**Kick-off: powered walking exoskeleton for rehabilitation clinics**

Clinics that train people with weak or paralysed legs are asking us for a powered lower limb exoskeleton, used with two forearm crutches. A therapist fits it to several wearers a day; the wearer then walks, with a helper behind. We plan 100 a year.

**Wearer**
- Up to 80 kg, 1.60 to 1.80 m tall, 350 to 400 mm across the hips.
- The first series is for closed trainers, size EU 43, which we supply uncut.
- The therapist sets it to each wearer without steps, using hand tools.

**Use**
- Walks on level floors at 0.8 km/h or more.
- Runs 2 hours on a charge; plan on an average draw of 100 W.
- Hips and knees bend to 100 degrees for sitting. The hips reach 15 degrees behind the body, and the knees straighten fully.
- Helps the wearer stand up and sit down; the arms may share the work.
- The wearer gives commands without letting go of the crutches. The therapist uses a wireless tablet.

**Safety**
- After a stop or a loss of power, the legs must not fold under a standing wearer.
- The helper can then free a joint by hand, without tools. It must not stay free by accident.
- No more than 60 V DC anywhere.
- A stumble puts the whole weight of wearer and machine on one leg, at 2.5 times its standing value. Nothing may break.

**Size and surroundings**
- No more than 35 kg with crutches and shoes.
- Passes an 800 mm clear doorway at every setting, crutches drawn in.
- Indoor use. It must shed drips but needn't be sealed.
- No loose cable loops in front of the wearer.

Processes and suppliers are open. Please come back with a layout, the load cases, and an honest list of what still needs testing.

**Design reasoning**

**What the brief asks of each joint**

1. *Weight.* I plan on 27 kg for the machine with crutches and shoes. Standing on one leg is then (80 + 27) × 9.81 = 1,050 N, and a stumble 2.6 kN.
2. *Knee in stance.* The gait keeps the loaded knee at 6° until the other foot lands. With links of 400 and 390 mm the knee lies 21 mm off the line from hip to ankle: 1,050 × 0.021 = 22 Nm.
3. *Hip in swing.* Leg and machine weigh about 22 kg, centred 0.35 m down. At 30° forward that is 22 × 9.81 × 0.35 × 0.5 = 38 Nm, an estimate.
4. *Speed.* A step carries the hip 0.38 m. At 0.8 km/h it lasts 1.7 s, and the knee's fastest fifth is 40° in 0.34 s, or 118°/s.

**Which joints get motors**

5. Hips and knees are driven; the ankles are sprung. A driven ankle would put over 0.9 kg of gear, bearing, motor and brake at the far end of each swinging leg. A tension spring does the toe lifting: 114 N at 36 mm gives 4.1 Nm at neutral. From 10° toes up, a polyurethane block keeps the shank from falling forward.

**One drive, used four times**

6. A 0.5 Nm, 48 V frameless motor drives a 32:48 belt and a flat 100:1 strain wave gear, 150:1 in all. With 63% assumed efficiency, 0.5 × 150 × 0.63 = 47 Nm rated; the peak is 90 Nm and the speed 178°/s.
7. A motor on the joint's axis needs no belt, but stacks its height onto the gear and widens the wearer at hip and knee. The belt lays it 92.7 mm along the thigh instead, where there is length to spare.
8. The output runs in one 70 × 90 × 10 crossed roller bearing. At the widest hip setting the body's middle is 258 mm from the hip bearing: 1,050 × 0.258 = 271 Nm. The equivalent load is 1.05 + 2 × 0.271 / 0.08 = 7.8 kN against a static rating of 21 kN, a factor of 2.7. In the stumble it is 1.07.
9. A spring-applied brake sits on the gear's input shaft, behind the belt, so a broken belt can't free the joint. It holds 1.3 × 100 = 130 Nm. A flush button frees it only while the helper holds it in.
10. An 8 mm hardened pin, 50 mm from the axis, ends the travel against rubber, then metal. Hips run from −21° to 115°, knees from 0° to 112°.

**Fitting different bodies**

11. Thigh and shank each measure about 0.245 of body height, so 390 to 440 mm. The thigh telescopes from 370 to 490 mm and the shank from 285 to 455 mm. Pins in holes would hold more but set in steps, so two M8 screws on each slide clamp through slots whose ends are the stops. Tightened to 24 Nm, they hold 2 × 15 kN × 0.15 = 4.5 kN, 1.7 times the stumble's 2.6 kN; two M6 screws, at 8 kN each, would slip at 2.4 kN.
12. The thigh slide is 52 × 14 mm. At full length and 4° of inward splay, the foot's load passes 120 mm to its side: 126 Nm, or 105 MPa at the slot and nut pocket. The 44 × 12 mm shank bar sees 83 Nm and 99 MPa. 7075-T6 yields near 500 MPa, so the stumble leaves a margin.
13. Hip width clamps from 310 to 450 mm between the pads, splay to 4° each way. A pin in the beam ends the splay sooner when the hips are narrow, so the shin cuffs pass each other.

**Getting the load into an uncut shoe**

14. A platform under the shoe would lengthen the leg and catch on thresholds. Instead a 4 mm plate lies inside the shoe, and its stirrup rises through the dip of the collar. With 1,050 N at the foot's middle, the 50 mm wide stirrup sees 41 Nm / 133 mm³ = 307 MPa, and 770 MPa in a stumble. That calls for hardened 420 stainless. Its three screw holes leave at most 32 mm: 480 and 1,200 MPa, before the countersinks are counted.

**Power and wiring**

15. Two 25.55 V, 5.7 Ah packs in series give 51 V and 291 Wh. Full, they stand at 58.8 V. A clamp and a 22 ohm resistor on the back plate take the energy of sitting down.
16. Drivers in the back unit would need 15 cores a drive, 30 a leg. With each driver beside its motor, the leg harness has four power cores, a bus pair and a stop line. It follows the hip arm and enters the thigh from behind.
17. The stop button shuts down the gate drivers, closes the brakes and opens the motor rail's relays. A remote on the right crutch's grip takes the wearer's commands; a bought computer talks to the tablet.

**How 100 a year are made**

- *Frames, links, pelvis:* milled 7075-T6. The volume doesn't repay forging or casting tools.
- *Gear housings, flanges, shafts:* turned, so that bearing and gear seats run true.
- *Covers, bands, battery housing:* nylon powder printing, which needs no mould and forms the louvres and bosses in one piece.
- *Back plate, foot plates, cuff shells:* laser-cut and bent.
- *Foam pads:* cut flat and glued. *Straps:* cut and sewn webbing.
- *Bought:* gears, motors, brakes, bearings, encoders, packs, buckles, shoes, crutch handles.

**Order of assembly**

1. Pelvic beam, back plate, boards, housing and packs.
2. Hip sliders and corners.
3. Each drive: output bearing and flange, gear, lid with input shaft, motor, belt, brake, driver.
4. Thigh slide, hip plate, sleeve, covers and thigh cuff; then shank, ankle, foot and shin cuff.
5. Legs onto the hip corners; plug in the harnesses and zero the joints.
6. Shoes, pads, belt and shoulder straps; last the crutches.

For service, four screws open each thigh cover, and four the battery door.

**Check against the brief**

- *80 kg wearer:* met in stance, 22 Nm against 47 Nm rated; the hip's 38 Nm in swing leaves out speeding up the leg, which has to be worked out.
- *Height and hip width:* met by the ranges above. *Shoe:* EU 43 only; other sizes need other foot parts.
- *Stepless fitting with hand tools:* met for leg lengths and hips; the crutches' height sets in 25 mm steps, and the cuff straps tooth by tooth. Can you accept those steps?
- *0.8 km/h:* met on joint speed, 118 of 178°/s; to be tested with wearers. The knee drive limits this gait to about 1.2 km/h.
- *2 hours:* 291 / 100 = 2.9 h at the planned draw; to be tested.
- *Joint travel:* met, 115° and 112° bent, 21° back, knees straight.
- *Standing up:* helped only. At a right angle a knee needs about 785 × 0.4 / 2 = 157 Nm, against 90 Nm peak. With the machine and a 440 mm thigh it is 231 Nm, and the arms must carry 1,050 × (1 − 90 / 231) = 640 N. If trials show that to be too much, the knees need stronger motors and gears.
- *Legs hold without power:* met standing, 130 Nm against 22 Nm; missed low over a seat. There, with the thighs near level, a knee asks 157 Nm, and the brakes slip unless the crutches take a share. That counts the wearer alone, on a 400 mm thigh; with the machine and a 440 mm thigh it is up to 1,050 × 0.44 / 2 = 231 Nm. The knees need brakes of at least 231 / 100 = 2.3 Nm and gears that bear this load; both have to be sized, and may widen the knees.
- *Release by hand:* a 12 mm button on each joint needs no tool and springs back; whether a helper can turn the joint through its 150:1 drive is to be tested. *Commands and tablet:* thumb keys and a wireless computer are there; their software isn't in the model yet.
- *60 V:* met on full packs, 58.8 V; the clamp's peak while braking is to be tested.
- *Stumble:* not met on these sums, and to be tested. The bearing's factor of 1.07 is thin; for the usual 1.5 the hips need one rated 1.5 × 2.5 × 7.8 = 29 kN, perhaps in a larger frame. The length clamps hold 4.5 kN against 2.6 kN. The foot's tilt clamp may slip, at 158 Nm against about 104, and so may the splay clamps, at 2,600 × 0.175 = 455 Nm against about 230. Both must be made to hold these loads with a margin, still without steps. M10 screws in the same places, at 24 kN each, would hold only about 166 and 368 Nm, so longer arms or more friction faces have to be worked out. The hip plate's twist, 2,600 × 0.243 = 632 Nm, gives about 490 MPa in shear beside its pocket, against a yield near 290; left solid, it would see about 140. The stirrup's row of countersunk holes reaches its steel's yield, about 1,400 MPa, and needs a thicker plate. Both, the length clamps and the hip plate's three M6 screws then need a proof load.
- *35 kg:* 27 kg estimated; to be weighed.
- *800 mm doorway:* met, about 730 mm over the knee caps at full width and outward splay, so the stronger knee brakes must add less than 35 mm a side; at that setting the crutches must go through ahead of the wearer, not beside.
- *Drips:* louvred vents and a lapped seam on the back unit, plain 4 mm vents at the knees; to be tested.
- *Cables:* met; the loops lie behind the legs.

The model doesn't yet have the stronger knee brakes and gears, the larger hip bearings, solid hip plates, thicker stirrups, tilt and splay clamps that hold a stumble, or the software. All of them must be made and tested, and the proof loads and the 60 V test passed, before anyone walks in the machine.

design.py (build123d, millimetres) builds the pieces and their assembly, and ends with product, the parts list, where each made piece names the folder of its shop programs. Its other words: bodies: what moves as one, the first standing still; joins: how the copies of a body hold; joints: a tree, each at 0 in the pose drawn; flexible: thin and springy; stops: copies that meet at the end of a range; couples: gears, screws, belts and cables; springs: their two ends; cables: drawn only; order: each copy with the way it comes from, and how far; show: about six seconds of the product at work; beside: lies by the product; bends: pressed aside as the other moves; yearly: how many are made in a year; spec: the ratings, loads, sizes and flows of such a product; drives: what moves each axis; tools: tool points with their payload; balances: it walks, flies, swims or balances; tolerances: datums, sizes and fits that matter, by piece. Part 1 of 5:

FILE: design.py
"""Powered walking exoskeleton with two forearm crutches. x is forward, y the wearer's left, z up."""

import math
from collections import defaultdict
from dataclasses import dataclass, field

from build123d import *


RIGHT, LEFT = -1, 1
SIDES = {RIGHT: "right", LEFT: "left"}

# ---- Settings and ranges
THIGH, THIGH_RANGE = 400, (370, 490)  # hip axis to knee axis
SHANK, SHANK_RANGE = 390, (285, 455)  # knee axis to ankle axis
HALF_WIDTH, WIDTH_RANGE = 185, (165, 235)  # middle to the inside of a hip plate
SPLAY, SPLAY_RANGE = 3, (-4, 4)  # legs lean inward
NARROW_SPLAY, SPLAY_WIDTH = 1.5, 192  # the splay at which the hips can be set narrowest, and the half width from which all the splay can be set
TILT_RANGE = (0, 5)  # the foot is set level against the splay
HIP_RANGE, KNEE_RANGE, ANKLE_RANGE = (-21, 115), (0, 112), (-25, 20)  # flexion and toes up are positive
CUFF_RANGE = (-10, 30)  # a shin cuff shifts forward
HIP_FLEXION = {RIGHT: 20, LEFT: -10}
FRONT_SHANK_LEAN = 3
FITTING_FLEXION = 60  # of the hip, while the lengths are set
WEARER_KG = 80
PELVIS_X = 10

# ---- Drive: x runs along the thigh from the joint's axis, z outward from the frame's inner face
FRAME_R, FRAME_LENGTH, FRAME_CORNER, FRAME_TOP = 57, 184, 22, 15
FRAME_RIM, LEDGE, WELL_FLOOR, WELL_HALF = 5, 9, 3, 26
ROLLER_BORE, ROLLER_D, ROLLER_Z, ROLLER_WIDTH = 70, 90, 2.5, 10
ROLLER_TOP = ROLLER_Z + ROLLER_WIDTH
LIP_BORE, RING_SHOULDER = 84, 75  # the shoulders of its outer and inner ring
SHIM = 0.2  # gear housing and clamp disc seat on frame and flange; a shim on each ring is picked so that it is nipped by 0.02
SHIM_TOP = ROLLER_TOP + SHIM
GEAR_RATIO = 100
SPLINE_D, SPLINE_Z, SPLINE_TOP, CUP_D, BOSS_D, PILOT_D = 85, 25, 33, 63, 40, 20  # flat strain wave gear, size 25
DISC_D, DISC_STEP, DISC_TOP, BOSS_Z, BOSS_TOP = 72, 15, 16.4, 16, 19
ENCODER_RING, HEAD_X = (79, -0.6, 2.2), 51.5  # outside, from and to; the read head's screws
PILOT_PLAY = 0.01  # of the pilots that centre the gear
GENERATOR_Z, HUB_LENGTH, SEAT_D = 26, 6.5, 10
GEAR_FLANGE_D, GEAR_FLANGE_TOP, GEAR_BARREL_D, DISC_ROOM = 106, 20, 90, 0.6
LID_TOP, LID_PILOT, LID_BOSS_D, LID_BOSS_TOP = 37, SPLINE_D - 2 * PILOT_PLAY, 27, 47
LID_BEARINGS, LID_WAVE_ROOM = (36, 42.5), 0.5  # the inner one locates the input shaft; the outer one slides on a wave washer
RING_D, RING_GROOVE, CUP_ROOM = 70, (1.5, 0.8), 66  # O-rings 69 x 1 on both faces of the circular spline, inside its screws
BALL_BORE, BALL_D, BALL_WIDTH, BALL_SHOULDER = 12, 21, 5, 18  # bearing 6801
BALL_SEAT = BALL_D - 0.01  # M7
FLOATING_SEAT, WAVE_ROOM = BALL_D + 0.02, 1  # the rotor's lower bearing slides on a wave washer
COLLAR_D, SEAL_WIDTH = 15, 3
HUB_THREAD = 8.5  # depth of the M4 in each shaft end
KEY, KEY_LENGTH, LONG_KEY, KEY_SUNK, KEY_HUB = 3, 6, 12, 1.8, 1.4  # DIN 6885 keys and keyways; pulley and brake share the long one
BELT_PITCH, BELT_WIDTH, BELT_Z, BELT_BACK = 3, 9, 41.5, 1.2  # HTD 306-3M-09
SMALL_TEETH, LARGE_TEETH, GROOVE_D, GROOVE_DEPTH, TOOTH_TIP, PITCH_LINE = 32, 48, 1.9, 1.3, 0.3, 0.38  # ISO 13050 H3M
SMALL_Z, LARGE_Z, LARGE_HUB_Z, PULLEY_FACE, PULLEY_FLANGE = 40.3, 41, 48, 10, 1
BRAKE_Z, BRAKE_FLANGE, BRAKE_TOP, BRAKE_D, BRAKE_BORE = 53, 2, 67.5, 56, 20  # 1.3 N m on the input shaft hold 130 N m at the joint
BRAKE_HUB_Z, BRAKE_SPACER_D, BRAKE_LEAD = LARGE_HUB_Z + HUB_LENGTH, 6, (20, -30)
RELEASE_AT, RELEASE_D, RELEASE_BOSS = (27.5, 0), 12, 15  # a brake is free only while a helper's thumb holds this button in; its springs push it back
MOTOR_X = 92.7  # centre distance of the belt
STATOR_D, STATOR_BORE, STATOR_Z, STATOR_TOP = 60, 37, 14.5, 33.5
ROTOR_D, ROTOR_BORE, ROTOR_Z, ROTOR_TOP = 36, 14, 17.5, 30.5
CAN_D, CAN_TOP, CAN_BOSS_D, CAN_BOSS_TOP = 71, 36, 28, 39.8
PLATE_TOP, PLATE_HALF, PLATE_BEARING, PLATE_TRAVEL = 13, 50, 12, 2
LEAD_NOTCH = 8  # the motor's leads leave the can here
MAGNET_D, MAGNET_Z, MAGNET_HEIGHT = 6, 10.5, 2.5
STOP_R, STOP_ANGLE, STOP_D, STOP_OUT = 50, 56, 8, 9  # stop pin and its arc
STOP_SLOT, STOP_GIVE = STOP_D + 1, 1.5  # the pin meets the metal end of the arc so many degrees after it has touched a buffer
STOP_BUFFER, BUFFER_FLOOR = (8, 3), -4.5  # degrees between a buffer's round ends, and thickness; it lies on a ledge beyond the arc's end
DRIVER_X, DRIVER_SIZE, DRIVER_Z, BOARD = 156, (44, 84), 12, 1.6
HEAT_PAD, HEAT_PAD_AT, HEAT_GAP = (20, 44, 1.5), (158, 0), 1.2
BUS_PLUG, MOTOR_PLUG, ENCODER_PLUG, FOOT_PLUG, BRAKE_PLUG = (-3, 36), (-14, 0), (-13, 25), (18, 0), (-18, -12)  # on the driver
PHASE_PITCH = 2.2
WALL, POST_D = 2.5, 9
HIP_BAND_TOP, KNEE_BAND_TOP, KNEE_COVER = 44, 53, 3
CROWN, KNEE_DOME = 71, (51, 21)  # both covers rise over the brake; radius and rounding of the knee's dome
HIP_DOME = [(HIP_BAND_TOP, 0, 184, 22), (50, 1, 182, 24), (57, 4, 176, 27), (64, 11, 160, 28), (CROWN, 23, 120, 26)]  # z, inset, end, corner
FENCE_X, FENCE_HALF, FENCE_Z = 130, 30, 38  # it keeps the thigh link's slack off the belt
COVER_SCREW_Z, COVER_BOSS = 51, 3
CAP_D, CAP_HEIGHT, CAP_HOLE, CAP_RECESS, CAP_SKIN = 40, 4, 22, 8, 1.5
HARNESS_ENTRY, FOOT_ENTRY, LINK_WAY = (116, 28), (62, 24), (56, 12, 34)  # x, z in the rear wall; width, height, z in the end wall
GLAND_HOLE, LINK_HOLE, FOOT_HOLE, DRAIN_D = 16.5, 18, 10, 3
GLAND_RISE, GLAND_REACH, LINK_ENTRY, GROMMET_LIP = 10, 28, 10, 0.8  # the elbow of the leg harness; where the thigh link enters the knee band
VENTS = (92, 120, 148)

# ---- Links
LINK_IN, LINK_OUT, LINK_R = -16, -1, 56
SLIDE_WIDTH, SLIDE_THICK, SLIDE_ROOT, SLIDE_END, SLIDE_PLAY = 52, 14, (58, 107), 311, 0.1
SLEEVE_WIDTH, SLEEVE_THICK, SLEEVE_END, RELIEF = 84, 21, 260, 0.3
SLEEVE_WINDOW = (82, 112, 32)  # middles of its ends, and width
THIGH_CLAMPS, THIGH_SCREW_Z, CLAMP_SUNK, KEY_HOLE = (209, 251), -7.5, 4.5, 15  # from the knee; a key reaches the lower screw through the cuff, and its head rises into that hole when it is loosened
GUARD_THICK, GUARD_R, GUARD_END, GUARD_BACK = 2, 58, 94, 82  # it lies between the wearer and the closing knee
CLAMP_NUT, CLAMP_NUT_Z = (THIGH_CLAMPS[1] - THIGH_CLAMPS[0] + 14, 14, 6), -7
SHANK_WIDTH, SHANK_END, CHANNEL_START, CHANNEL_DEPTH = 64, 250, 35, 12.2
SHANK_IN, SHANK_STEP = -20, 30  # the inner face of its arm, which begins so far from the knee
BAR_WIDTH, BAR_THICK, BAR_LENGTH, BAR_CLAMPS = 44, 12, 248, (218, 240)
BAR_Z = LINK_OUT - CHANNEL_DEPTH + BAR_THICK / 2
SHANK_CLIPS = ((92, 27), (202, 27))
RAIL_HEIGHT, RAIL_THICK, RAIL_BACK = 30, 10, 115
CARRIER_THICK, CARRIER_BOSS, CARRIER_ROOT, LEVER_BACK, LOCK_BACK = 10, (67, 105), 4, 95, 76
ANKLE_PIN_D, ANKLE_WASHER = 16, (6.6, 22, 2)
BUSH_D, BUSH_LENGTH, THRUST_D, THRUST_THICK = 18, 12, 30, 1.5  # ISO 3547 bush and its thrust washers
BLOCK_ENDS, BLOCK_THICK, BLOCK_TOP, BLOCK_BOTTOM = (-24, 48), 30, 17, 22.5
FORK_GAP, FORK_FLOOR = BAR_THICK + 2 * THRUST_THICK + 0.25, 17
BUFFER, BUFFER_Y, BUFFER_TOUCH = (26, 18, 12), 37, 10  # the shank meets it at so many degrees toes up, and squeezes it by a quarter, with 50 N m, at the stop
TILT_X, TILT_HEIGHT, TILT_ARM = 35, 50, 23  # the tilt bolt lies so far under the ankle and over the foot plate's underside, and the clamp screws so far outboard of it
KEEL, KEEL_SIDES, KEEL_CORNER = (-17, 23), (-10, TILT_ARM + 8), 4  # under the ankle block: rear and front, inner and outer side
BRACKET_HEIGHT, BRACKET_BASE, EAR_THICK, EAR_PLAY = 22, 7.5, 7, 0.1  # the keel lies on the rear ear, and the bolt draws the front one onto it
STIRRUP, TILT_HOLE, BRACKET_SCREWS = 19, 10, (-16, 0, 16)  # tilt axis to the outside of the stirrup; the clamp screws' holes stop the tilt
LUG, SPRING_TOP, SPRING_Z, STUD_D = (8, 36), (-108, 40), 24, 5  # the upper stud stands on a horn, clear of the loaded bar
SPRING_D, SPRING_WIRE, SPRING_COILS, SPRING_FREE = 16, 2.5, 30, 100  # 5.4 N/mm; 114 N at neutral, 194 N at the stop; lengths are inside the hooks
ANKLE_CLIP, ANKLE_CLIP_TURN = (8, -17), -55
FOOT_THICK, FOOT_HEEL, FOOT_BALL, FOOT_SIDE = 4, (-28, 27), (118, 32), 26  # x and radius of each end
FOOT_BEND, FOOT_NECK, STIRRUP_SPAN = 6, 5, (-22, 28, 42)  # rear edge; front edge at the top, where the shoe's collar dips, and at the bend
SOLE_THICK, FILM_THICK, SHOE_SOLE = 1.5, 0.5, 38
INSOLE_THICK, STIRRUP_PAD = 5, 3
SHOE = [(0, -68, 215, 38, 50), (20, -73, 223, 42, 54), (38, -72, 223, 43, 54), (56, -71, 214, 43, 52), (72, -69, 180, 43, 48),
        (88, -67, 130, 42, 42), (106, -64, 90, 39, 37), (128, -62, 52, 35, 30)]  # z, heel, toe, half widths behind and in front
SHOE_STRAPS = (48, 82, 116)
SHOE_SHIFT = 4  # outward from the foot plate

# ---- Cuffs: a path is a list of (straight, angle, outer radius), from the middle of the side that is fastened
SHELL, PAD, STRAP_WIDTH, STRAP_THICK, BUCKLE_LIFT, TAB_WIDTH = 3, 10, 20, 2, 4.2, 28
CUFF_RIVET, FLAP_RIVETS, WING_RIVETS, BUCKLE_RIVETS = 4, (-35, 0, 35), (8, 19), (-6.5, 6.5)  # two at each end of a strap
PAD_HOLE = 11  # screw heads lie deep in the foam
THIGH_CUFF = dict(at=170, height=100, shell=3, straps=31, back=[(42, 90, 44), (24, 90, 74), (30, 65, 56)], tab=40, lap=42, front=[(30, 35, 56)], wing=26, tail=12, tucked=True)
SHIN_CUFF = dict(at=156, height=116, shell=4, straps=40, back=[(30, 90, 38), (24, 90, 57), (30, 65, 42)], tab=36, lap=31, front=[(20, 35, 48)], wing=26, tail=32, tucked=False)

# ---- Pelvis and back unit, from the middle of the hip axis
BEAM_BACK, BEAM_THICK, BEAM_HALF, BEAM_BOTTOM, BEAM_TOP, SLIDER_Z = -165, 20, 150, 12, 108, 48
SLIDER_THICK, GUIDE_DEPTH, SLIDER_SPAN, SLIDER_CLAMPS = 11, 10, (-104, 37), (-95, -73)  # from the splay pin
SPLAY_IN, SPLAY_CLAMP, SPLAY_PIN_D = 60, (22, 13), 10
INTERLOCK_AT, INTERLOCK_D, INTERLOCK_LENGTH, INTERLOCK_OUT = (153, 7.4), 8, 20, 8  # a pin under each hip corner: the narrower the hips, the sooner it ends the splay, so the cuffs always pass
SACRAL_HALF, SACRAL_LAND, SACRAL_THICK = 66, 1.5, 25  # its pad lies on lands of the beam, and bridges the sliders
CORNER_THICK, CORNER_HEIGHT, CORNER_BACK, CORNER_KEY, CORNER_SCREWS = 20, 70, 35, 3, (-24, 0, 24)
HARNESS_CLIP = (-52, -104)  # on a hip plate
CORNER_X = BEAM_BACK + BEAM_THICK - GUIDE_DEPTH + SLIDER_THICK
TRAY_THICK, TRAY_HALF, TRAY_BOTTOM, TRAY_TOP, TRAY_FLANGE = 4, 130, 14, 495, 56
TRAY_X = BEAM_BACK - TRAY_THICK
TRAY_SCREWS, TRAY_WINDOW = [(s * 110, z) for z in (26, 84, 99) for s in SIDES], (224, 20)  # the width clamps run in the window
CASE_HALF, CASE_BOTTOM, CASE_TOP, CASE_DEPTH, CASE_CORNER, CASE_EDGE = 118, 116, 488, 74, 26, 16
CASE_SEAM, CASE_LAP, PLAY = 316, 5, 0.3
LOWER_SCREWS, UPPER_SCREWS = ([(s * 108, z) for s in SIDES for z in pair] for pair in ((146, 282), (330, 458)))
PACK, PACK_Z = (78, 140, 44), 219
PACK_AT = [(s * 43, PACK_Z) for s in SIDES]
DOOR, DOOR_THICK, DOOR_SCREWS = (176, 184), 3, [(s * 70, PACK_Z + t * 82) for s in SIDES for t in (-1, 1)]
DOOR_PAD, DOOR_PAD_GAP, FINGER_ROOM = (60, 12, 3), 2, (32, 40, 24)  # half of the room lies beyond each end of a pack
DOOR_CORNER, PACK_CORNER, PACK_SOCKET = 8, 5, 46
BLADES, BLADE, BLADE_TAIL = (-2.5, 2.5), (0.8, 6, 6), (9, -8, -5)  # minus and plus; thick, wide, high; reach and heights of the solder tail
LEG_SOCKETS = [(s * 72, 16) for s in SIDES]  # across, and behind the back plate
STOP_AT, SWITCH_AT, JACK_AT, CASE_VENTS = (62, 42), (-30, 334), (30, 334), 419
VENT, LOUVRE = (56, 3.5), 6  # each vent rises inward through a duct so deep, and sheds drips
STANDOFF, PLUG_LENGTH = 12, 36
POWER_BOARD = dict(at=(0, 350), size=(150, 76))
CONTROL_BOARD = dict(at=(-50, 434), size=(84, 56))
COMPUTER = dict(at=(50, 434), size=(85, 56))
COMPUTER_HOLES = [(x, s * 24.5) for x in (-39, 19) for s in SIDES]  # M2.5 on 58 x 49, as on a Raspberry Pi
RESISTOR_AT, RESISTOR, RESISTOR_FEET, RESISTOR_HOLES = (97, 368), (15, 50, 15), (28, 2.5), [(10.7, 19.85), (-10.7, -19.85)]  # a 50 W aluminium case
CUTOUT, CUTOUT_NECK, CUTOUT_LUG = (6, 16, 4), 6, 0.5  # a thermal cut-out, with its lug under one of the resistor's screws
PACK_PLUG, LEG_PLUG, PANEL_PLUG, STOP_PLUG, LOGIC_PLUG, COMPUTER_PLUG = (27, -30), (52, -30), (64, 6), (-56, 32), (-26, 32), (36, 32)  # on the power board
RESISTOR_PLUG, MAIN_FUSE, LEG_FUSE, FUSE_PEG = (61, 18), (22, -19.5), (29, -7), 2.4  # on the power board
BOARD_CORNER, SUPPLY_PLUG, SERIAL_PLUG = 3, (20, -22), (36, 6)  # on the control board
HANDLE_D, HANDLE_WALL, HANDLE_LEGS, HANDLE_REACH, HANDLE_BEND, HANDLE_BOLTS = 25, 2, (232, 478), 152, 50, (21, 43)

# ---- Harness
TORSO = [(86, 90, 84), (101, 55, 70), (58, 35, 70)]  # outside of the belt, from the middle of the back round to the belly
BELLY_FLAT = TORSO[0][0] + TORSO[0][2] - TORSO[2][2] - TORSO[2][0] * math.cos(math.radians(TORSO[2][1]))
BELT_BOTTOM, BELT_TOP = 114, 312
BELT_SCREWS = [(s * 70, z) for s in SIDES for z in (140, 286)]
BELLY_BOTTOM, BELLY_TOP = 66, 280
WEB, CROSS_WIDTH, CROSS_Z = 2, 38, (140, 224)
STRAP_LAP, STRAP_PATCH, STRAP_PLATE = 58, 46, (38, 32, 1.5)  # a side strap on the stiffener: its end is doubled, and riveted down under a plate
STRAP_RIVET_SPAN = (24, 18)
BACK_PAD, BACK_PAD_Z = (170, 120, 20), 380
SHOULDER_THICK, SHOULDER_WIDTH, WEB_WIDTH = 5, 62, 25
SHOULDER_ANCHOR, SHOULDER_SPREAD = (61, 466), 4
SHOULDER_PATH = [(43, 95, 63, -17), (51, 52, 69, 1), (45, 63, 73, 46), (33, -4, 70, 14)]  # straight, angle, inner radius, skew
SHOULDER_TAIL, WEB_LAP, WEB_END, LOCK_Z, WEB_SLANT = 44, 36, 84, 268, 4  # the webbing slants forward, so that its free end hangs in front of the hip
CROSS_TAIL, ADJUSTING_TAIL, SEWN_LOOP = 45, 360, 30  # what a strap turns back from its buckle's bar: over the flat of the belly, hanging, and sewn down

# ---- Crutches: z runs up the tube from the middle of the tip's ball
CRUTCH_AT = {RIGHT: ((-140, -618), (19, -380, 885)), LEFT: ((580, 464), (284, 330, 865))}  # tip, and a point that it leans toward
TIP_R, TIP_HEIGHT = 20, 42
TIP_BORE = 18.4  # the rubber grips the tube
LOWER_TUBE, UPPER_TUBE = (19, 1.5, 0, 700), (22, 1.2, 305, 880)  # diameter, wall, from, to
CLIP_Z, CLIP_PIN, HOLE_PITCH, CLIP_HOLES = 590, 6, 25, range(-5, 4)
SOCKET_Z, GRIP_Z, GRIP_LENGTH, STEM_LEAN, STEM_LENGTH, ARM_CUFF_D = 818, 912, 122, 20, 245, 92
RIVET_Z = 850
REMOTE_D, REMOTE_LENGTH = 34, 20  # on the end of the right grip, under the thumb

# ---- Standard parts
PITCH = {2.5: 0.45, 3: 0.5, 4: 0.7, 5: 0.8, 6: 1.0, 8: 1.25}
CLEAR = {2.5: 2.9, 3: 3.4, 4: 4.5, 5: 5.5, 6: 6.6, 8: 9}
CAP_HEAD = {2.5: 4.5, 3: 5.5, 4: 7, 5: 8.5, 6: 10, 8: 13}
BUTTON_HEAD = {3: 5.7, 4: 7.6, 5: 9.5, 6: 10.5, 8: 14}
HEX_KEY = {2.5: 2, 3: 2.5, 4: 3, 5: 4, 6: 5, 8: 6}
WASHER = {4: (4.3, 9, 0.8), 5: (5.3, 10, 1), 6: (6.4, 12, 1.6), 8: (8.4, 16, 1.6)}
CLINCH_HOLE, STANDOFF_D = 6.4, 4.2
DOWEL_D, DOWEL_LENGTH, DOWEL_OUT = 4, 14, 5
EDGE_BREAK = 0.3  # on pieces that are too long for the tumbler

UP, DOWN = (Align.CENTER, Align.CENTER, Align.MIN), (Align.CENTER, Align.CENTER, Align.MAX)
sin = lambda degrees: math.sin(math.radians(degrees))
cos = lambda degrees: math.cos(math.radians(degrees))
polar = lambda r, angle: (r * cos(angle), r * sin(angle))
circle_of = lambda d, count, start=0, x=0: [(x + d / 2 * cos(start + 360 * k / count), d / 2 * sin(start + 360 * k / count)) for k in range(count)]
both = lambda *points: [(x, s * y) for x, y in points for s in (1, -1)]
corners = lambda size, inset: both((size[0] / 2 - inset, size[1] / 2 - inset), (inset - size[0] / 2, size[1] / 2 - inset))

# ---- Hole patterns
HOUSING_SCREWS, SPLINE_SCREWS = circle_of(98, 8, 22.5), circle_of(78, 12, 15)
CUP_SCREWS, LINK_SCREWS, LINK_DOWEL = circle_of(30, 9), circle_of(48, 8, 22.5), (-21, 0)
BRAKE_SCREWS, GUARD_SCREWS = SPLINE_SCREWS[2::3], both((82.5, 34))
SPLAY_SCREWS = both(SPLAY_CLAMP, (-SPLAY_CLAMP[0], SPLAY_CLAMP[1]))
DISC_SCREWS, HOUSING_DOWEL = circle_of(61, 12), (-49, 0)
CAN_SCREWS, PLATE_SCREWS, ENCODER_SCREWS = circle_of(65.5, 4, 45), both((-20, 44), (20, 44)), both((0, 16.5))
HEAD_SCREWS, DRIVER_SCREWS = both((HEAD_X, 6)), both((-18, 37), (16, 35))
THIGH_SCREWS, COVER_SCREWS, CAP_SCREWS = both((67, 34), (98, 34), (156, 34)), both((46, 48), (137, 49)), circle_of(32, 3, 180)
THIGH_CUFF_SCREWS, SHIN_CUFF_SCREWS, RAIL_SCREWS = both((-30, 19), (30, 19)), both((-9, 9), (9, 9)), both((-8, 27), (8, 27))
THIGH_KEYS = [(s * (THIGH_CLAMPS[0] - THIGH_CUFF["at"]), 0) for s in SIDES]  # one for each leg
STRAP_RIVETS, PATCH_AT = corners(STRAP_RIVET_SPAN, 0), STRAP_LAP - STRAP_PATCH / 2


# ======== Features

def top(z):
    """A face at z that looks up."""
    return Plane.XY.offset(z)


def under(z):
    """A face at z that looks down."""
    return Plane((0, 0, z), x_dir=(1, 0, 0), z_dir=(0, 0, -1))


def half_section(points):
    with BuildSketch(Plane.XZ) as section:
        Polygon(*points, align=None)
    return section.sketch


def steps(start, outside, inside=(), edge=0.3):
    """Half section of a turned piece. outside, inside: (diameter, z at which it ends), upward from start. Outer corners are chamfered."""
    def side(run):
        heights = [start, *(z for _, z in run)]
        return [(d / 2, z) for (d, _), pair in zip(run, zip(heights, heights[1:])) for z in pair]

    ring = [Vector(p) for p in side(outside) + side(inside or [(0, outside[-1][1])])[::-1]]
    points = []
    for a, b, c in zip(ring[-1:] + ring, ring, ring[1:] + ring[:1]):
        size = min(edge, 0.4 * (a - b).length, 0.4 * (c - b).length)
        sharp = b.X == 0 or (b - a).cross(c - b).Z <= 0 or size < 0.15
        points += [b] if sharp else [b + (a - b).normalized() * size, b + (c - b).normalized() * size]
    return half_section([(p.X, p.Y) for p in points])


def sink(face, points, section):
    """Cuts a hole of this half section at each point. On a face that looks down, the points keep the piece's x and y."""
    flip = -1 if face.z_dir.Z < -0.99 else 1
    tool = Solid.revolve(half_section([(0, 0), *section, (0, section[-1][1])] if section[-1][0] else [(0, 0), *section]).face(), 360, Axis.Z)
    add([face.location * Pos(x, flip * y) * tool for x, y in points], mode=Mode.SUBTRACT)


def holes(face, points, d, depth, point=False):
    """Plain holes; blind ones may end in the drill's point."""
    sink(face, points, [(d / 2, 0), (d / 2, -depth), *([(0, -depth - 0.18 * d)] if point else [])])


def tapped(face, points, d, depth):
    """Blind tapped holes: the drill goes two pitches deeper than the thread."""
    core, deep = (d - PITCH[d]) / 2, depth + 2 * PITCH[d]
    sink(face, points, [(d / 2, 0), (d / 2, -depth), (core, -depth), (core, -deep), (0, -deep - 0.36 * core)])


def counterbored(face, points, d, depth, sunk):
    r = (CAP_HEAD[d] + 1) / 2
    sink(face, points, [(r, 0), (r, -sunk), (CLEAR[d] / 2, -sunk), (CLEAR[d] / 2, -depth)])


def countersunk(face, points, d, depth):
    r = 1.12 * d + 0.05
    sink(face, points, [(r, 0), (CLEAR[d] / 2, CLEAR[d] / 2 - r), (CLEAR[d] / 2, -depth)])


def seat(face, d, depth, lead=0.4, at=(0, 0)):
    """A bore that fits, with its lead-in."""
    sink(face, [at], [(d / 2 + lead, 0), (d / 2, -lead), (d / 2, -depth)])


def slab(x0, x1, y0, y1, z0, z1, r=0, mode=Mode.ADD):
    """A block between these planes, with upright corners of radius r."""
    with BuildSketch(top(z0)) as outline:
        with Locations(((x0 + x1) / 2, (y0 + y1) / 2)):
            RectangleRounded(x1 - x0, y1 - y0, r) if r else Rectangle(x1 - x0, y1 - y0)
    extrude(outline.sketch, amount=z1 - z0, mode=mode)


def slot(a, b, width, z0, z1, mode=Mode.SUBTRACT):
    with BuildSketch(top(z0)) as outline:
        SlotCenterPoint(((a[0] + b[0]) / 2, (a[1] + b[1]) / 2), b, width)
    extrude(outline.sketch, amount=z1 - z0, mode=mode)


def clamp_slot(first, last, d, z0, z1, y=0):
    """A slot along x whose ends stop a screw of size d at first and last."""
    play = (CLEAR[d] - d) / 2
    slot((first + play, y), (last - play, y), CLEAR[d], z0, z1)


def loop(points):
    """A smooth closed section through the points."""
    return Wire([Edge.make_spline(points, periodic=True, parameters=list(range(len(points) + 1)))])


def near(sketch, *points):
    return [min(sketch.vertices(), key=lambda v: math.dist((v.X, v.Y), p)) for p in points]


# ======== Sheet, webbing and pads: a flat outline and its bends

@dataclass
class Bend:
    """It begins on the line through (x, y) square to heading; a positive angle folds up. further: the bends beyond it."""
    x: float
    y: float
    heading: float
    angle: float
    radius: float
    thick: float
    further: list = field(default_factory=list)

    @property
    def k(self):
        return 0.38 if self.radius <= self.thick else 0.43 if self.radius <= 3 * self.thick else 0.5

    @property
    def allowance(self):
        return math.radians(abs(self.angle)) * (self.radius + self.k * self.thick)

    @property
    def line(self):
        return Pos(self.x, self.y) * Rot(0, 0, self.heading)

    @property
    def centre(self):
        return self.thick + self.radius if self.angle > 0 else -self.radius

    def turn(self, share=1.0):
        """Where the flat goes that lies this far through the bend."""
        return self.line * Pos(0, 0, self.centre) * Rot(0, -self.angle * share, 0) * Pos(-self.allowance * share, 0, -self.centre) * self.line.inverse()

    def strip(self, start, length):
        return self.line * Pos(start, -1000) * Face(Wire.make_polygon([(0, 0), (length, 0), (length, 2000), (0, 2000)]))


def chain(path, thick, inset=None, way=1):
    """Bends in a row along x, and the x at which each ends. With inset, the radii are those of a surface so far outside this layer."""
    bends, ends, x = [], [], 0
    for straight, angle, radius, *skew in path:
        skew = skew[0] if skew else 0
        bend = Bend(way * (x + straight), 0, skew + (0 if way > 0 else 180), angle, radius if inset is None else radius - inset - thick, thick)
        x += straight + bend.allowance / cos(skew)
        if bends:
            bends[-1].further.append(bend)
        bends.append(bend)
        ends.append(x)
    return bends[:1], ends


def carried(bends, x, y=0):
    """Where the flat's point (x, y) lies once it is bent."""
    for bend in bends:
        if (bend.line.inverse() * Pos(x, y)).position.X > bend.allowance - 1e-6:
            return bend.turn() * carried(bend.further, x, y)
    return Pos(x, y)


def folds(flat, thick, bends):
    solids = []
    for bend in bends:
        for zone in (flat & bend.strip(0, bend.allowance)).faces():
            marks = [(bend.line.inverse() * Pos(v.X, v.Y)).position for v in zone.vertices()]
            (a0, *_, a1), (b0, *_, b1) = (sorted(p.Y for p in marks if abs(p.X - x) < 1e-4) for x in (0, bend.allowance))
            cut = lambda t: Wire.make_polygon([(bend.allowance * t, y, z) for y, z in ((a0 + (b0 - a0) * t, 0), (a1 + (b1 - a1) * t, 0), (a1 + (b1 - a1) * t, thick), (a0 + (b0 - a0) * t, thick))])
            if abs(a0 - b0) + abs(a1 - b1) < 1e-4:
                solids.append(bend.line * Solid.revolve(Face(cut(0)), abs(bend.angle), Axis((0, 0, bend.centre), (0, -bend.angle, 0))))
            else:
                solids.append(Solid.make_loft([bend.turn(k / 8) * bend.line * cut(k / 8) for k in range(9)]))
        beyond = Sketch((flat & bend.strip(bend.allowance, 2000)).faces())
        solids += [bend.turn() * solid for solid in folds(beyond, thick, bend.further)]
        flat = Sketch((flat - bend.strip(0, 2000)).faces())
    return solids + [Solid.extrude(face, (0, 0, thick)) for face in flat.faces()]


def folded(flat, thick, bends):
    """A flat piece, bent."""
    with BuildPart() as piece:
        add(folds(flat, thick, bends))
    return piece.part


def mirrored(part):
    with BuildPart() as piece:
        add(part)
        mirror(about=Plane.XZ, mode=Mode.REPLACE)
    return piece.part


# ======== Drive: four alike

def thigh_outline(z=0, inset=0, end=None, corner=None):
    r, end = FRAME_R - inset, end or FRAME_LENGTH - inset
    with BuildSketch(top(z)) as outline:
        Circle(r)
        Rectangle(end, 2 * r, align=(Align.MIN, Align.CENTER))
        fillet(outline.vertices().group_by(Axis.X)[-1], corner or FRAME_CORNER - inset)
    return outline.sketch


def make_thigh_frame():
    bay = MOTOR_X - CAN_D / 2 - PLATE_TRAVEL - 0.7
    driver = [(DRIVER_X + x, y) for x, y in DRIVER_SCREWS]
    with BuildPart() as frame:
        extrude(thigh_outline(), amount=FRAME_TOP)
        with BuildSketch(top(LEDGE)) as pocket:  # bay for motor and driver
            with Locations((bay, 0)):
                Rectangle(FRAME_LENGTH - 4 - bay, 2 * (FRAME_R - FRAME_RIM), align=(Align.MIN, Align.CENTER))
            fillet(pocket.vertices().group_by(Axis.X)[-1], FRAME_CORNER - 4)
            with Locations(*[(x, y * (FRAME_R - 2) / abs(y)) for x, y in COVER_SCREWS[2:]]):
                SlotCenterToCenter(12, 10, rotation=90, mode=Mode.SUBTRACT)
            fillet([v for v in pocket.vertices() if v.X < 150 and abs(v.Y) > FRAME_R - FRAME_RIM - 0.1 and (v.X < 60 or v.X > 125)], 2.9)
        extrude(amount=FRAME_TOP - LEDGE, mode=Mode.SUBTRACT)
        slab(bay + 1, MOTOR_X + CAN_D / 2 + 6, -WELL_HALF, WELL_HALF, WELL_FLOOR, LEDGE, 6, Mode.SUBTRACT)  # well for the encoder and leads
        with Locations(*[(x, y, LEDGE) for x, y in driver]):
            Cylinder(3.2, DRIVER_Z - LEDGE, align=UP)
        slab(HEAT_PAD_AT[0] - HEAT_PAD[0] / 2, HEAT_PAD_AT[0] + HEAT_PAD[0] / 2, -HEAT_PAD[1] / 2, HEAT_PAD[1] / 2, LEDGE, DRIVER_Z - HEAT_GAP, 3)
        seat(top(FRAME_TOP), ROLLER_D, FRAME_TOP - ROLLER_Z)
        holes(top(ROLLER_Z), [(0, 0)], LIP_BORE, ROLLER_Z)
        slab(HEAD_X - 17, HEAD_X + 13, -11, 11, 0, 6, 4, Mode.SUBTRACT)  # pocket for the read head, open to the well
        holes(top(FRAME_TOP), HOUSING_SCREWS, 4, FRAME_TOP)
        holes(top(FRAME_TOP), [HOUSING_DOWEL], DOWEL_D, DOWEL_LENGTH - DOWEL_OUT + 1, point=True)
        holes(top(FRAME_TOP), HEAD_SCREWS, 2.5, FRAME_TOP)
        holes(top(FRAME_TOP), both(polar(STOP_R, STOP_ANGLE)), STOP_D, FRAME_TOP)
        holes(top(LEDGE), THIGH_SCREWS, 6, LEDGE)
        holes(top(LEDGE), [(MOTOR_X + x, y) for x, y in PLATE_SCREWS], 4, LEDGE)
        tapped(top(FRAME_TOP), COVER_SCREWS, 3, 10)
        tapped(top(DRIVER_Z), driver, 3, 7.5)
    return frame.part


def ring_groove(z):
    width, depth = RING_GROOVE
    revolve(steps(z, [(RING_D + width, z + depth)], [(RING_D - width, z + depth)], 0), Axis.Z, mode=Mode.SUBTRACT)


def gear_housing_section():
    inside = [(LIP_BORE, DISC_STEP + DISC_ROOM), (DISC_D + 2 * DISC_ROOM, DISC_TOP + DISC_ROOM), (CUP_ROOM, SPLINE_Z), (SPLINE_D, LID_TOP)]
    return steps(SHIM_TOP, [(ROLLER_D - PILOT_PLAY, FRAME_TOP), (GEAR_FLANGE_D, GEAR_FLANGE_TOP), (GEAR_BARREL_D, LID_TOP)], inside, 0.4)


def make_gear_housing():
    with BuildPart() as housing:
        revolve(gear_housing_section(), Axis.Z)
        holes(top(GEAR_FLANGE_TOP), HOUSING_SCREWS, CLEAR[4], GEAR_FLANGE_TOP - FRAME_TOP)
        holes(top(GEAR_FLANGE_TOP), [HOUSING_DOWEL], DOWEL_D + 0.1, GEAR_FLANGE_TOP - FRAME_TOP)
        tapped(top(SPLINE_Z), SPLINE_SCREWS, 3, 7)
        ring_groove(SPLINE_Z - RING_GROOVE[1])
    return housing.part


LID_LAND = (LID_BEARINGS[0] + BALL_WIDTH, LID_BEARINGS[1] - LID_WAVE_ROOM)


def gear_lid_section():
    return steps(SPLINE_TOP, [(LID_PILOT, LID_TOP), (LID_BOSS_D, LID_BOSS_TOP)], [(BALL_SEAT, LID_LAND[0]), (BALL_SHOULDER, LID_LAND[1]), (FLOATING_SEAT, LID_BOSS_TOP)])


def make_gear_lid():
    with BuildPart() as lid:
        revolve(gear_lid_section(), Axis.Z)
        ring_groove(SPLINE_TOP)
        holes(top(LID_TOP), SPLINE_SCREWS, 3.2, LID_TOP - SPLINE_TOP)
    return lid.part


def output_flange_section():
    pilot = PILOT_D - PILOT_PLAY
    return steps(LINK_OUT - 3, [(pilot, LINK_OUT), (RING_SHOULDER, ROLLER_Z), (ROLLER_BORE, SHIM_TOP), (BOSS_D, BOSS_Z), (pilot, BOSS_TOP - 0.5)], edge=0.5)


def make_output_flange():
    with BuildPart() as flange:
        revolve(output_flange_section(), Axis.Z)
        holes(under(LINK_OUT), CUP_SCREWS + LINK_SCREWS, 5, BOSS_Z - LINK_OUT)
        tapped(top(SHIM_TOP), DISC_SCREWS, 4, 7.5)
        holes(under(LINK_OUT), [LINK_DOWEL], DOWEL_D, DOWEL_LENGTH - DOWEL_OUT + 1, point=True)
    return flange.part


def clamp_disc_section():
    return steps(SHIM_TOP, [(RING_SHOULDER, DISC_STEP), (DISC_D, DISC_TOP)], [(BOSS_D + 0.3, DISC_TOP)], 0.4)


def make_clamp_disc():
    """It clamps the inner ring only: the flexspline sits on the flange's own boss."""
    with BuildPart() as disc:
        revolve(clamp_disc_section(), Axis.Z)
        countersunk(top(DISC_TOP), DISC_SCREWS, 4, DISC_TOP - SHIM_TOP)
    return disc.part


def shaft_keyway(z, way, length=KEY_LENGTH):
    """A keyway on the +x side for a key that begins at z; it runs out at the shaft's end."""
    with BuildSketch(Plane.YZ.offset(SEAT_D / 2 - KEY_SUNK)) as outline:
        SlotCenterPoint((0, z + way * (KEY / 2 + length / 2)), (0, z + way * KEY / 2), KEY)
    extrude(outline.sketch, amount=KEY, mode=Mode.SUBTRACT)


def hub_keyway(z0, z1):
    slab(0, SEAT_D / 2 + KEY_HUB, -KEY / 2, KEY / 2, z0, z1, mode=Mode.SUBTRACT)


INPUT_ENDS = (GENERATOR_Z + 0.2, BRAKE_HUB_Z + HUB_LENGTH - 0.2)
INPUT_KEYS = ((GENERATOR_Z + HUB_LENGTH - 0.3, -1), (LARGE_HUB_Z + 0.3, 1, LONG_KEY))
ROTOR_ENDS, ROTOR_KEY = (PLATE_BEARING, SMALL_Z + HUB_LENGTH - 0.2), (SMALL_Z + 0.3, 1)


def input_shaft_section():
    return steps(INPUT_ENDS[0], [(SEAT_D - 0.01, GENERATOR_Z + HUB_LENGTH), (COLLAR_D, LID_BEARINGS[0]), (BALL_BORE, LARGE_HUB_Z - 0.1), (SEAT_D - 0.01, INPUT_ENDS[1])])


def make_input_shaft():
    with BuildPart() as shaft:
        revolve(input_shaft_section(), Axis.Z)
        tapped(top(INPUT_ENDS[1]), [(0, 0)], 4, HUB_THREAD)
        tapped(under(INPUT_ENDS[0]), [(0, 0)], 4, HUB_THREAD)
        for key in INPUT_KEYS:
            shaft_keyway(*key)
    return shaft.part


def rotor_shaft_section():
    return steps(ROTOR_ENDS[0], [(BALL_BORE, PLATE_BEARING + BALL_WIDTH), (ROTOR_BORE - 0.04, ROTOR_TOP), (18, ROTOR_TOP + 1.5), (ROTOR_BORE, STATOR_TOP),
                                 (BALL_BORE, SMALL_Z), (SEAT_D - 0.01, ROTOR_ENDS[1])])


def make_rotor_shaft():
    with BuildPart() as shaft:
        revolve(rotor_shaft_section(), Axis.Z)
        tapped(top(ROTOR_ENDS[1]), [(0, 0)], 4, HUB_THREAD)
        holes(under(ROTOR_ENDS[0]), [(0, 0)], MAGNET_D + 0.1, MAGNET_Z + MAGNET_HEIGHT - ROTOR_ENDS[0])
        shaft_keyway(*ROTOR_KEY)
    return shaft.part


tip_radius = lambda teeth: teeth * BELT_PITCH / (2 * math.pi) - PITCH_LINE
flange_diameter = lambda teeth: round(2 * tip_radius(teeth) + 4.5)
LARGE_TOP, SMALL_TOP = LARGE_Z + PULLEY_FACE + PULLEY_FLANGE, SMALL_Z + PULLEY_FLANGE + PULLEY_FACE


def toothed_rim(teeth, z):
    """Round grooves that flare to rounded tips."""
    with BuildSketch(top(z)) as rim:
        Circle(tip_radius(teeth))
        with PolarLocations(tip_radius(teeth) - GROOVE_DEPTH + GROOVE_D / 2, teeth):
            Circle(GROOVE_D / 2, mode=Mode.SUBTRACT)
        fillet(rim.vertices(), TOOTH_TIP)
    return rim.sketch


def make_large_pulley():
    with BuildPart() as pulley:
        extrude(toothed_rim(LARGE_TEETH, LARGE_Z), amount=PULLEY_FACE)
        revolve(steps(LARGE_TOP - PULLEY_FLANGE, [(flange_diameter(LARGE_TEETH), LARGE_TOP), (18, BRAKE_HUB_Z)]), Axis.Z)
        revolve(steps(LARGE_Z, [(LID_BOSS_D + 3, LARGE_HUB_Z), (SEAT_D, BRAKE_HUB_Z)], edge=0), Axis.Z, mode=Mode.SUBTRACT)
        hub_keyway(LARGE_HUB_Z, BRAKE_HUB_Z)
    return pulley.part


def make_small_pulley():
    with BuildPart() as pulley:
        extrude(toothed_rim(SMALL_TEETH, SMALL_Z + PULLEY_FLANGE), amount=PULLEY_FACE)
        revolve(steps(SMALL_Z, [(flange_diameter(SMALL_TEETH), SMALL_Z + PULLEY_FLANGE)]), Axis.Z)
        revolve(steps(SMALL_Z, [(SEAT_D, SMALL_Z + HUB_LENGTH), (16, SMALL_TOP)], edge=0), Axis.Z, mode=Mode.SUBTRACT)
        hub_keyway(SMALL_Z, SMALL_Z + HUB_LENGTH)
    return pulley.part


def make_brake():
    """Springs close it and current opens it. Its coil, armature and friction disc are left undrawn"""
    with BuildPart() as brake:
        revolve(steps(BRAKE_Z, [(SPLINE_D, BRAKE_Z + BRAKE_FLANGE), (BRAKE_D, BRAKE_TOP)], [(BRAKE_BORE, BRAKE_TOP)], 0.5), Axis.Z)
        holes(top(BRAKE_Z + BRAKE_FLANGE), BRAKE_SCREWS, 3.2, BRAKE_FLANGE)
        with Locations((*RELEASE_AT, BRAKE_Z + BRAKE_FLANGE)):
            Cylinder(RELEASE_BOSS / 2, BRAKE_TOP - BRAKE_Z - BRAKE_FLANGE, align=UP)
        holes(top(BRAKE_TOP), [RELEASE_AT], RELEASE_D, 4)
    return brake.part


def make_brake_button():
    """It lies flush with the cover, so that a knock can't press it; a lever in the brake lifts the armature"""
    return make_ring(BRAKE_TOP - 1, CROWN, RELEASE_D, edge=0.8)


def make_brake_hub():
    with BuildPart() as hub:
        revolve(steps(BRAKE_HUB_Z, [(BRAKE_BORE - 1, BRAKE_HUB_Z + HUB_LENGTH)], [(SEAT_D, BRAKE_HUB_Z + HUB_LENGTH)]), Axis.Z)
        hub_keyway(BRAKE_HUB_Z, BRAKE_HUB_Z + HUB_LENGTH)
    return hub.part


def motor_can_section():
    return steps(PLATE_TOP, [(CAN_D, CAN_TOP), (CAN_BOSS_D, CAN_BOSS_TOP)], [(STATOR_D, STATOR_TOP), (BALL_SEAT, STATOR_TOP + BALL_WIDTH), (BALL_SHOULDER, CAN_BOSS_TOP)], 0.4)


def make_motor_can():
    with BuildPart() as can:
        revolve(motor_can_section(), Axis.Z)
        tapped(under(PLATE_TOP), CAN_SCREWS, 3, 7)
        slab(STATOR_D / 2 - 2, CAN_D, -LEAD_NOTCH / 2, LEAD_NOTCH / 2, PLATE_TOP, PLATE_TOP + LEAD_NOTCH, mode=Mode.SUBTRACT)
    return can.part


def make_motor_plate():
    with BuildPart() as plate:
        slab(-CAN_D / 2, CAN_D / 2, -PLATE_HALF, PLATE_HALF, LEDGE, PLATE_TOP, 8)
        revolve(steps(PLATE_TOP, [(STATOR_D - 0.03, PLATE_TOP + 1), (LID_BOSS_D, PLATE_BEARING + BALL_WIDTH)], edge=0), Axis.Z)
        seat(top(PLATE_BEARING + BALL_WIDTH), FLOATING_SEAT, BALL_WIDTH + WAVE_ROOM)
        holes(top(PLATE_BEARING), [(0, 0)], BALL_SHOULDER, PLATE_BEARING - LEDGE)
        countersunk(under(LEDGE), CAN_SCREWS, 3, PLATE_TOP - LEDGE)
        holes(top(PLATE_TOP + 1), ENCODER_SCREWS, 2.5, PLATE_TOP + 1 - LEDGE)
        for x, y in PLATE_SCREWS:  # the plate slides to tension the belt
            slot((x - PLATE_TRAVEL, y), (x + PLATE_TRAVEL, y), CLEAR[4], LEDGE, PLATE_TOP)
    return plate.part


def make_wave_washer(room):
    """Three waves, drawn 0.1 into the seat and 0.1 into the bearing."""
    thick = 0.25
    wave = lambda r: loop([(*polar(r, a), (room - thick) / 2 + (room + 0.2 - thick) / 2 * cos(3 * a)) for a in range(0, 360, 15)]).edge()
    with BuildPart() as washer:
        add(Solid.extrude(Face.make_surface_from_curves(wave(BALL_SHOULDER / 2), wave(BALL_D / 2 - 0.2)), (0, 0, thick)))
    return washer.part


def make_board(size, screws, corner=BOARD_CORNER, hole=3.2):
    with BuildPart() as board:
        slab(-size[0] / 2, size[0] / 2, -size[1] / 2, size[1] / 2, 0, BOARD, corner)
        holes(top(BOARD), screws, hole, BOARD)
    return board.part


DRIVER_CORNER = 5


def make_driver_board():
    return make_board(DRIVER_SIZE, DRIVER_SCREWS, DRIVER_CORNER)


def make_ring(start, end, outer, bore=0, edge=0.3):
    """A bought ring, sleeve or pin."""
    with BuildPart() as ring:
        revolve(steps(start, [(outer, end)], [(bore, end)] if bore else (), edge), Axis.Z)
    return ring.part


def make_circular_spline():
    with BuildPart() as spline:
        revolve(steps(SPLINE_Z, [(SPLINE_D - 0.02, SPLINE_TOP)], [(CUP_D + 0.2, SPLINE_TOP)], 0.4), Axis.Z)
        holes(top(SPLINE_TOP), SPLINE_SCREWS, CLEAR[3], SPLINE_TOP - SPLINE_Z)
    return spline.part


def make_flexspline():
    rim = GENERATOR_Z + HUB_LENGTH
    with BuildPart() as cup:
        revolve(steps(BOSS_Z, [(BOSS_D, BOSS_TOP)], [(PILOT_D, BOSS_TOP)]), Axis.Z)
        revolve(steps(BOSS_Z + 1, [(CUP_D, rim)], [(BOSS_D - 1, BOSS_Z + 1.6), (CUP_D - 1.2, rim)], 0), Axis.Z)
        holes(top(BOSS_TOP), CUP_SCREWS, CLEAR[5], BOSS_TOP - BOSS_Z)
    return cup.part


def make_wave_generator():
    with BuildPart() as generator:
        revolve(steps(GENERATOR_Z, [(CUP_D - 1.3, GENERATOR_Z + HUB_LENGTH)], [(SEAT_D, GENERATOR_Z + HUB_LENGTH)]), Axis.Z)
        revolve(steps(GENERATOR_Z + 4, [(42, GENERATOR_Z + HUB_LENGTH)], [(20, GENERATOR_Z + HUB_LENGTH)], 0), Axis.Z, mode=Mode.SUBTRACT)
        hub_keyway(GENERATOR_Z, GENERATOR_Z + HUB_LENGTH)
    return generator.part


def make_key(length):
    with BuildPart() as key:
        with BuildSketch(Plane.YZ.offset(SEAT_D / 2 - KEY_SUNK)):
            SlotOverall(length, KEY - 0.02, rotation=90)
        extrude(amount=KEY)
    return key.part


def make_belt():
    large, small = tip_radius(LARGE_TEETH), tip_radius(SMALL_TEETH)
    slope = math.degrees(math.asin((large - small) / MOTOR_X))
    with BuildPart() as belt:
        with BuildSketch(top(BELT_Z)):
            for out, mode in ((BELT_BACK, Mode.ADD), (0, Mode.SUBTRACT)):
                a, b = polar(large + out, 90 - slope), polar(small + out, 90 - slope)
                with BuildLine():
                    ThreePointArc(a, (-large - out, 0), (a[0], -a[1]))
                    Line((a[0], -a[1]), (MOTOR_X + b[0], -b[1]))
                    ThreePointArc((MOTOR_X + b[0], -b[1]), (MOTOR_X + small + out, 0), (MOTOR_X + b[0], b[1]))
                    Line((MOTOR_X + b[0], b[1]), a)
                make_face(mode=mode)
            x, y = polar(large - 0.3, 90 - slope)
            with Locations(*both(*[(x + k * BELT_PITCH * cos(slope), y - k * BELT_PITCH * sin(slope)) for k in range(3, int(MOTOR_X / BELT_PITCH) - 1)])):
                Circle(0.85)  # the teeth that lie in the grooves are left out
        extrude(amount=BELT_WIDTH)
    return belt.part


def make_rotor_encoder():
    with BuildPart() as encoder:
        slab(-8, 8, -21, 21, LEDGE - 2, LEDGE, 4)
        with Locations((0, 0, LEDGE - 2)):
            Cylinder(8, 3, align=DOWN)
        holes(top(LEDGE), ENCODER_SCREWS, CLEAR[2.5], 2)
    return encoder.part


def make_read_head():
    with BuildPart() as head:
        slab(HEAD_X - 6, HEAD_X + 7, -10, 10, 3, 6, 1)
        slab(HEAD_X - 6, HEAD_X + 7, -3, 3, 0.2, 3)
        slab(ENCODER_RING[0] / 2 + 0.5, HEAD_X, -3, 3, 0.2, ROLLER_Z - 0.5)  # its nose passes under the bearing
        holes(top(6), HEAD_SCREWS, CLEAR[2.5], 3)
    return head.part


def make_pad(length, width, thick, corner=2):
    """A bought flat block."""
    with BuildPart() as pad:
        slab(-length / 2, length / 2, -width / 2, width / 2, 0, thick, corner)
    return pad.part


def make_o_ring():
    with BuildPart() as ring:
        Torus(RING_D / 2, 0.5)
    return ring.part


# ======== Thigh covers. Forward is +y; the other leg's bands are mirrored

def cover_posts(z0, z1):
    for x, y in COVER_SCREWS:
        slab(x - POST_D / 2, x + POST_D / 2, *sorted((y - math.copysign(POST_D / 2, y), math.copysign(FRAME_R - 1, y))), z0, z1, 2)

def band_wall(height, entry, entry_d):
    posts = min(height, COVER_SCREW_Z - COVER_BOSS)
    extrude(thigh_outline(FRAME_TOP), amount=height - FRAME_TOP)
    extrude(thigh_outline(FRAME_TOP, WALL), amount=height - FRAME_TOP, mode=Mode.SUBTRACT)
    cover_posts(FRAME_TOP, posts)
    holes(top(posts), COVER_SCREWS, CLEAR[3], posts - FRAME_TOP)
    holes(Plane.XZ.offset(FRAME_R), [entry], entry_d, WALL)


def make_right_hip_band():
    with BuildPart() as band:
        band_wall(HIP_BAND_TOP, HARNESS_ENTRY, GLAND_HOLE)
        with BuildSketch(Plane.YZ.offset(FRAME_LENGTH)):  # the thigh link's slack is drawn in here; this wall faces down
            with Locations((0, LINK_WAY[2])):
                SlotOverall(*LINK_WAY[:2])
        extrude(amount=-WALL, mode=Mode.SUBTRACT)
    return band.part


def make_left_hip_band():
    return mirrored(make_right_hip_band())


def make_left_knee_band():
    with BuildPart() as band:
        band_wall(KNEE_BAND_TOP, FOOT_ENTRY, FOOT_HOLE)
        holes(Plane.XZ.offset(WALL - FRAME_R), [(x, (FRAME_TOP + KNEE_BAND_TOP) / 2) for x in VENTS], 4, WALL)
        holes(Plane.YZ.offset(FRAME_LENGTH), [(LINK_ENTRY, LINK_WAY[2])], LINK_HOLE, WALL)  # this wall faces up: a grommet shuts it round the thigh link
        holes(Plane.YZ.offset(2 * WALL - FRAME_R), [(0, FRAME_TOP + 2 * DRAIN_D)], DRAIN_D, 2 * WALL)  # drain at the lowest point
    return band.part


def make_right_knee_band():
    return mirrored(make_left_knee_band())


def cover_lip(z):
    """A lip that locates a cover in its band."""
    with BuildSketch() as lip:
        add(thigh_outline(0, WALL + 0.3))
        add(thigh_outline(0, WALL + 1.8), mode=Mode.SUBTRACT)
        with Locations(*COVER_SCREWS):
            Rectangle(POST_D + 3, 30, mode=Mode.SUBTRACT)
    extrude(Pos(0, 0, z - 2) * lip.sketch, amount=3, dir=(0, 0, 1))


def crown_holes():
    """For the cover's screws, the cap and the brake's release."""
    counterbored(top(CROWN), COVER_SCREWS, 3, CROWN - HIP_BAND_TOP, CROWN - COVER_SCREW_Z)
    holes(top(CROWN), [(0, 0)], CAP_HOLE, WALL)
    holes(top(CROWN), [RELEASE_AT], RELEASE_D + 1, 2 * WALL)
    countersunk(under(CROWN - WALL), CAP_SCREWS, 3, WALL)


def make_hip_cover():
    with BuildPart() as cover:
        loft([thigh_outline(*row) for row in HIP_DOME])
        with BuildPart(mode=Mode.SUBTRACT):
            loft([thigh_outline(z - WALL * (z - HIP_BAND_TOP) / (CROWN - HIP_BAND_TOP), inset + 3, end - 3, corner - 3) for z, inset, end, corner in HIP_DOME])
            slab(FENCE_X, FENCE_X + 2, -FENCE_HALF, FENCE_HALF, FENCE_Z, CROWN, mode=Mode.SUBTRACT)
        slab(FENCE_X, FENCE_X + 2, -FENCE_HALF, FENCE_HALF, FENCE_Z, HIP_BAND_TOP)
        cover_lip(HIP_BAND_TOP)
        with Locations(*[(x, y, HIP_BAND_TOP) for x, y in COVER_SCREWS]):
            Cylinder(POST_D / 2 + 1, COVER_SCREW_Z + 4.5 - HIP_BAND_TOP, align=UP)
        crown_holes()
    return cover.part


def knee_dome_section(inset, z):
    radius, rounding = KNEE_DOME
    with BuildSketch(Plane.XZ) as section:
        with Locations((radius - rounding, CROWN - rounding)):
            Circle(rounding - inset)
        Rectangle(radius - rounding, CROWN - inset, align=Align.MIN)
        with Locations((0, z)):
            Rectangle(radius, CROWN, align=Align.MIN, mode=Mode.INTERSECT)
    return section.sketch


def make_knee_cover():
    with BuildPart() as cover:
        extrude(thigh_outline(KNEE_BAND_TOP), amount=KNEE_COVER)
        fillet(cover.edges().group_by(Axis.Z)[-1], 2)
        revolve(knee_dome_section(0, KNEE_BAND_TOP + KNEE_COVER), Axis.Z)
        revolve(knee_dome_section(WALL, KNEE_BAND_TOP), Axis.Z, mode=Mode.SUBTRACT)
        cover_lip(KNEE_BAND_TOP)
        with Locations(*[(x, y, COVER_SCREW_Z - COVER_BOSS) for x, y in COVER_SCREWS]):
            Cylinder(POST_D / 2 + 0.3, KNEE_BAND_TOP + 1 - COVER_SCREW_Z + COVER_BOSS, align=UP)
        crown_holes()
    return cover.part


def joint_cap_section():
    return half_section([(0, CAP_HEIGHT - CAP_SKIN), (CAP_RECESS, CAP_HEIGHT - CAP_SKIN), (CAP_RECESS, 0), (CAP_D / 2, 0), (CAP_D / 2, CAP_HEIGHT - 1.5), (CAP_D / 2 - 1.5, CAP_HEIGHT), (0, CAP_HEIGHT)])


def make_joint_cap():
    with BuildPart() as cap:
        revolve(joint_cap_section(), Axis.Z)
        holes(top(CAP_HEIGHT), CAP_SCREWS, 3, CAP_HEIGHT)
    return cap.part


# ======== Leg: x runs along the link, z outward

def make_thigh_slide():
    first, last = THIGH_RANGE[0] - THIGH_CLAMPS[1], THIGH_RANGE[1] - THIGH_CLAMPS[0]
    room = CLAMP_NUT[1] / 2 + 0.4
    with BuildPart() as slide:
        with BuildSketch(top(-SLIDE_THICK)) as outline:
            with Locations((SLIDE_ROOT[0], 0)):
                Rectangle(SLIDE_END - SLIDE_ROOT[0], SLIDE_WIDTH - SLIDE_PLAY, align=(Align.MIN, Align.CENTER))
                Rectangle(SLIDE_ROOT[1] - SLIDE_ROOT[0], SLEEVE_WIDTH, align=(Align.MIN, Align.CENTER))
            fillet(outline.vertices(), 4)
        extrude(amount=SLIDE_THICK)
        slab(FRAME_LENGTH + 1, SLIDE_END, -SLIDE_WIDTH, SLIDE_WIDTH, -RELIEF, 0, mode=Mode.SUBTRACT)  # it passes the knee's frame
        slab(first - room, last + room, -room, room, CLAMP_NUT_Z, 0, 3.4, Mode.SUBTRACT)  # the clamp nut runs here
        counterbored(under(-SLIDE_THICK), THIGH_SCREWS[:4], 6, SLIDE_THICK, SLIDE_THICK + THIGH_SCREW_Z)
        clamp_slot(first, last, 8, -SLIDE_THICK, 0)
    return slide.part


def make_clamp_nut():
    with BuildPart() as nut:
        add(make_pad(*CLAMP_NUT, 3))
        holes(top(CLAMP_NUT[2]), [(x - sum(THIGH_CLAMPS) / 2, 0) for x in THIGH_CLAMPS], 8, CLAMP_NUT[2])
    return nut.part


def make_thigh_sleeve():
    with BuildPart() as sleeve:
        slab(SLIDE_ROOT[0], SLEEVE_END, -SLEEVE_WIDTH / 2, SLEEVE_WIDTH / 2, -SLEEVE_THICK, 0, 6)
        slab(0, 2 * SLEEVE_END, -SLIDE_WIDTH / 2, SLIDE_WIDTH / 2, -SLIDE_THICK, 0, mode=Mode.SUBTRACT)
        slab(FRAME_LENGTH + 1, SLEEVE_END, -SLEEVE_WIDTH, SLEEVE_WIDTH, -RELIEF, 0, mode=Mode.SUBTRACT)  # it passes the hip's frame
        slot((SLEEVE_WINDOW[0], 0), (SLEEVE_WINDOW[1], 0), SLEEVE_WINDOW[2], -SLEEVE_THICK, 0)
        holes(under(-SLEEVE_THICK), [(x, 0) for x in THIGH_CLAMPS], CLEAR[8], SLEEVE_THICK)
        holes(under(-SLEEVE_THICK), [(x, 0) for x in THIGH_CLAMPS], BUTTON_HEAD[8] + 1, CLAMP_SUNK)
        counterbored(under(-SLEEVE_THICK), THIGH_SCREWS, 6, SLEEVE_THICK, SLEEVE_THICK + THIGH_SCREW_Z)
        holes(top(0), [(THIGH_CUFF["at"] + x, y) for x, y in THIGH_CUFF_SCREWS], 5, SLEEVE_THICK)
        tapped(under(-SLEEVE_THICK), GUARD_SCREWS, 4, 8)
    return sleeve.part


BUFFER_START = 2 * math.degrees(math.asin((STOP_D + STOP_SLOT) / 4 / STOP_R))  # from the stop pin to the round end of the buffer that it touches


def stop_arc(first, last, z=0):
    with BuildSketch(top(z)) as arc:
        SlotArc(Edge.make_three_point_arc(*(polar(STOP_R, a) for a in (first, (first + last) / 2, last))), STOP_SLOT)
    return arc.sketch


def stop_buffer_flat():
    return stop_arc(-STOP_BUFFER[0] / 2, STOP_BUFFER[0] / 2), STOP_BUFFER[1], []


def make_stop_buffer():
    return folded(*stop_buffer_flat())


HIP_ARC, KNEE_ARC = [a - STOP_ANGLE for a in HIP_RANGE], [180 - STOP_ANGLE + a for a in KNEE_RANGE]  # where the stop pin runs in the right leg's links


def output_face(first, last):
    """What a link needs to sit on a drive: pilot, dowel hole, screws, and the arc in which the stop pin runs from first to last, with a ledge for a buffer beyond each end."""
    hard, beyond = STOP_GIVE - math.degrees((STOP_SLOT - STOP_D) / 2 / STOP_R), BUFFER_START + STOP_BUFFER[0]
    seat(top(LINK_OUT), PILOT_D, 4)
    holes(top(LINK_OUT), [LINK_DOWEL], DOWEL_D + 0.1, DOWEL_OUT + 1, point=True)
    counterbored(under(LINK_IN), LINK_SCREWS, 5, LINK_OUT - LINK_IN, 5.5)
    for past, floor in ((hard, -STOP_OUT - 1), (beyond, BUFFER_FLOOR)):
        extrude(stop_arc(first - past, last + past, floor), amount=-floor, dir=(0, 0, 1), mode=Mode.SUBTRACT)
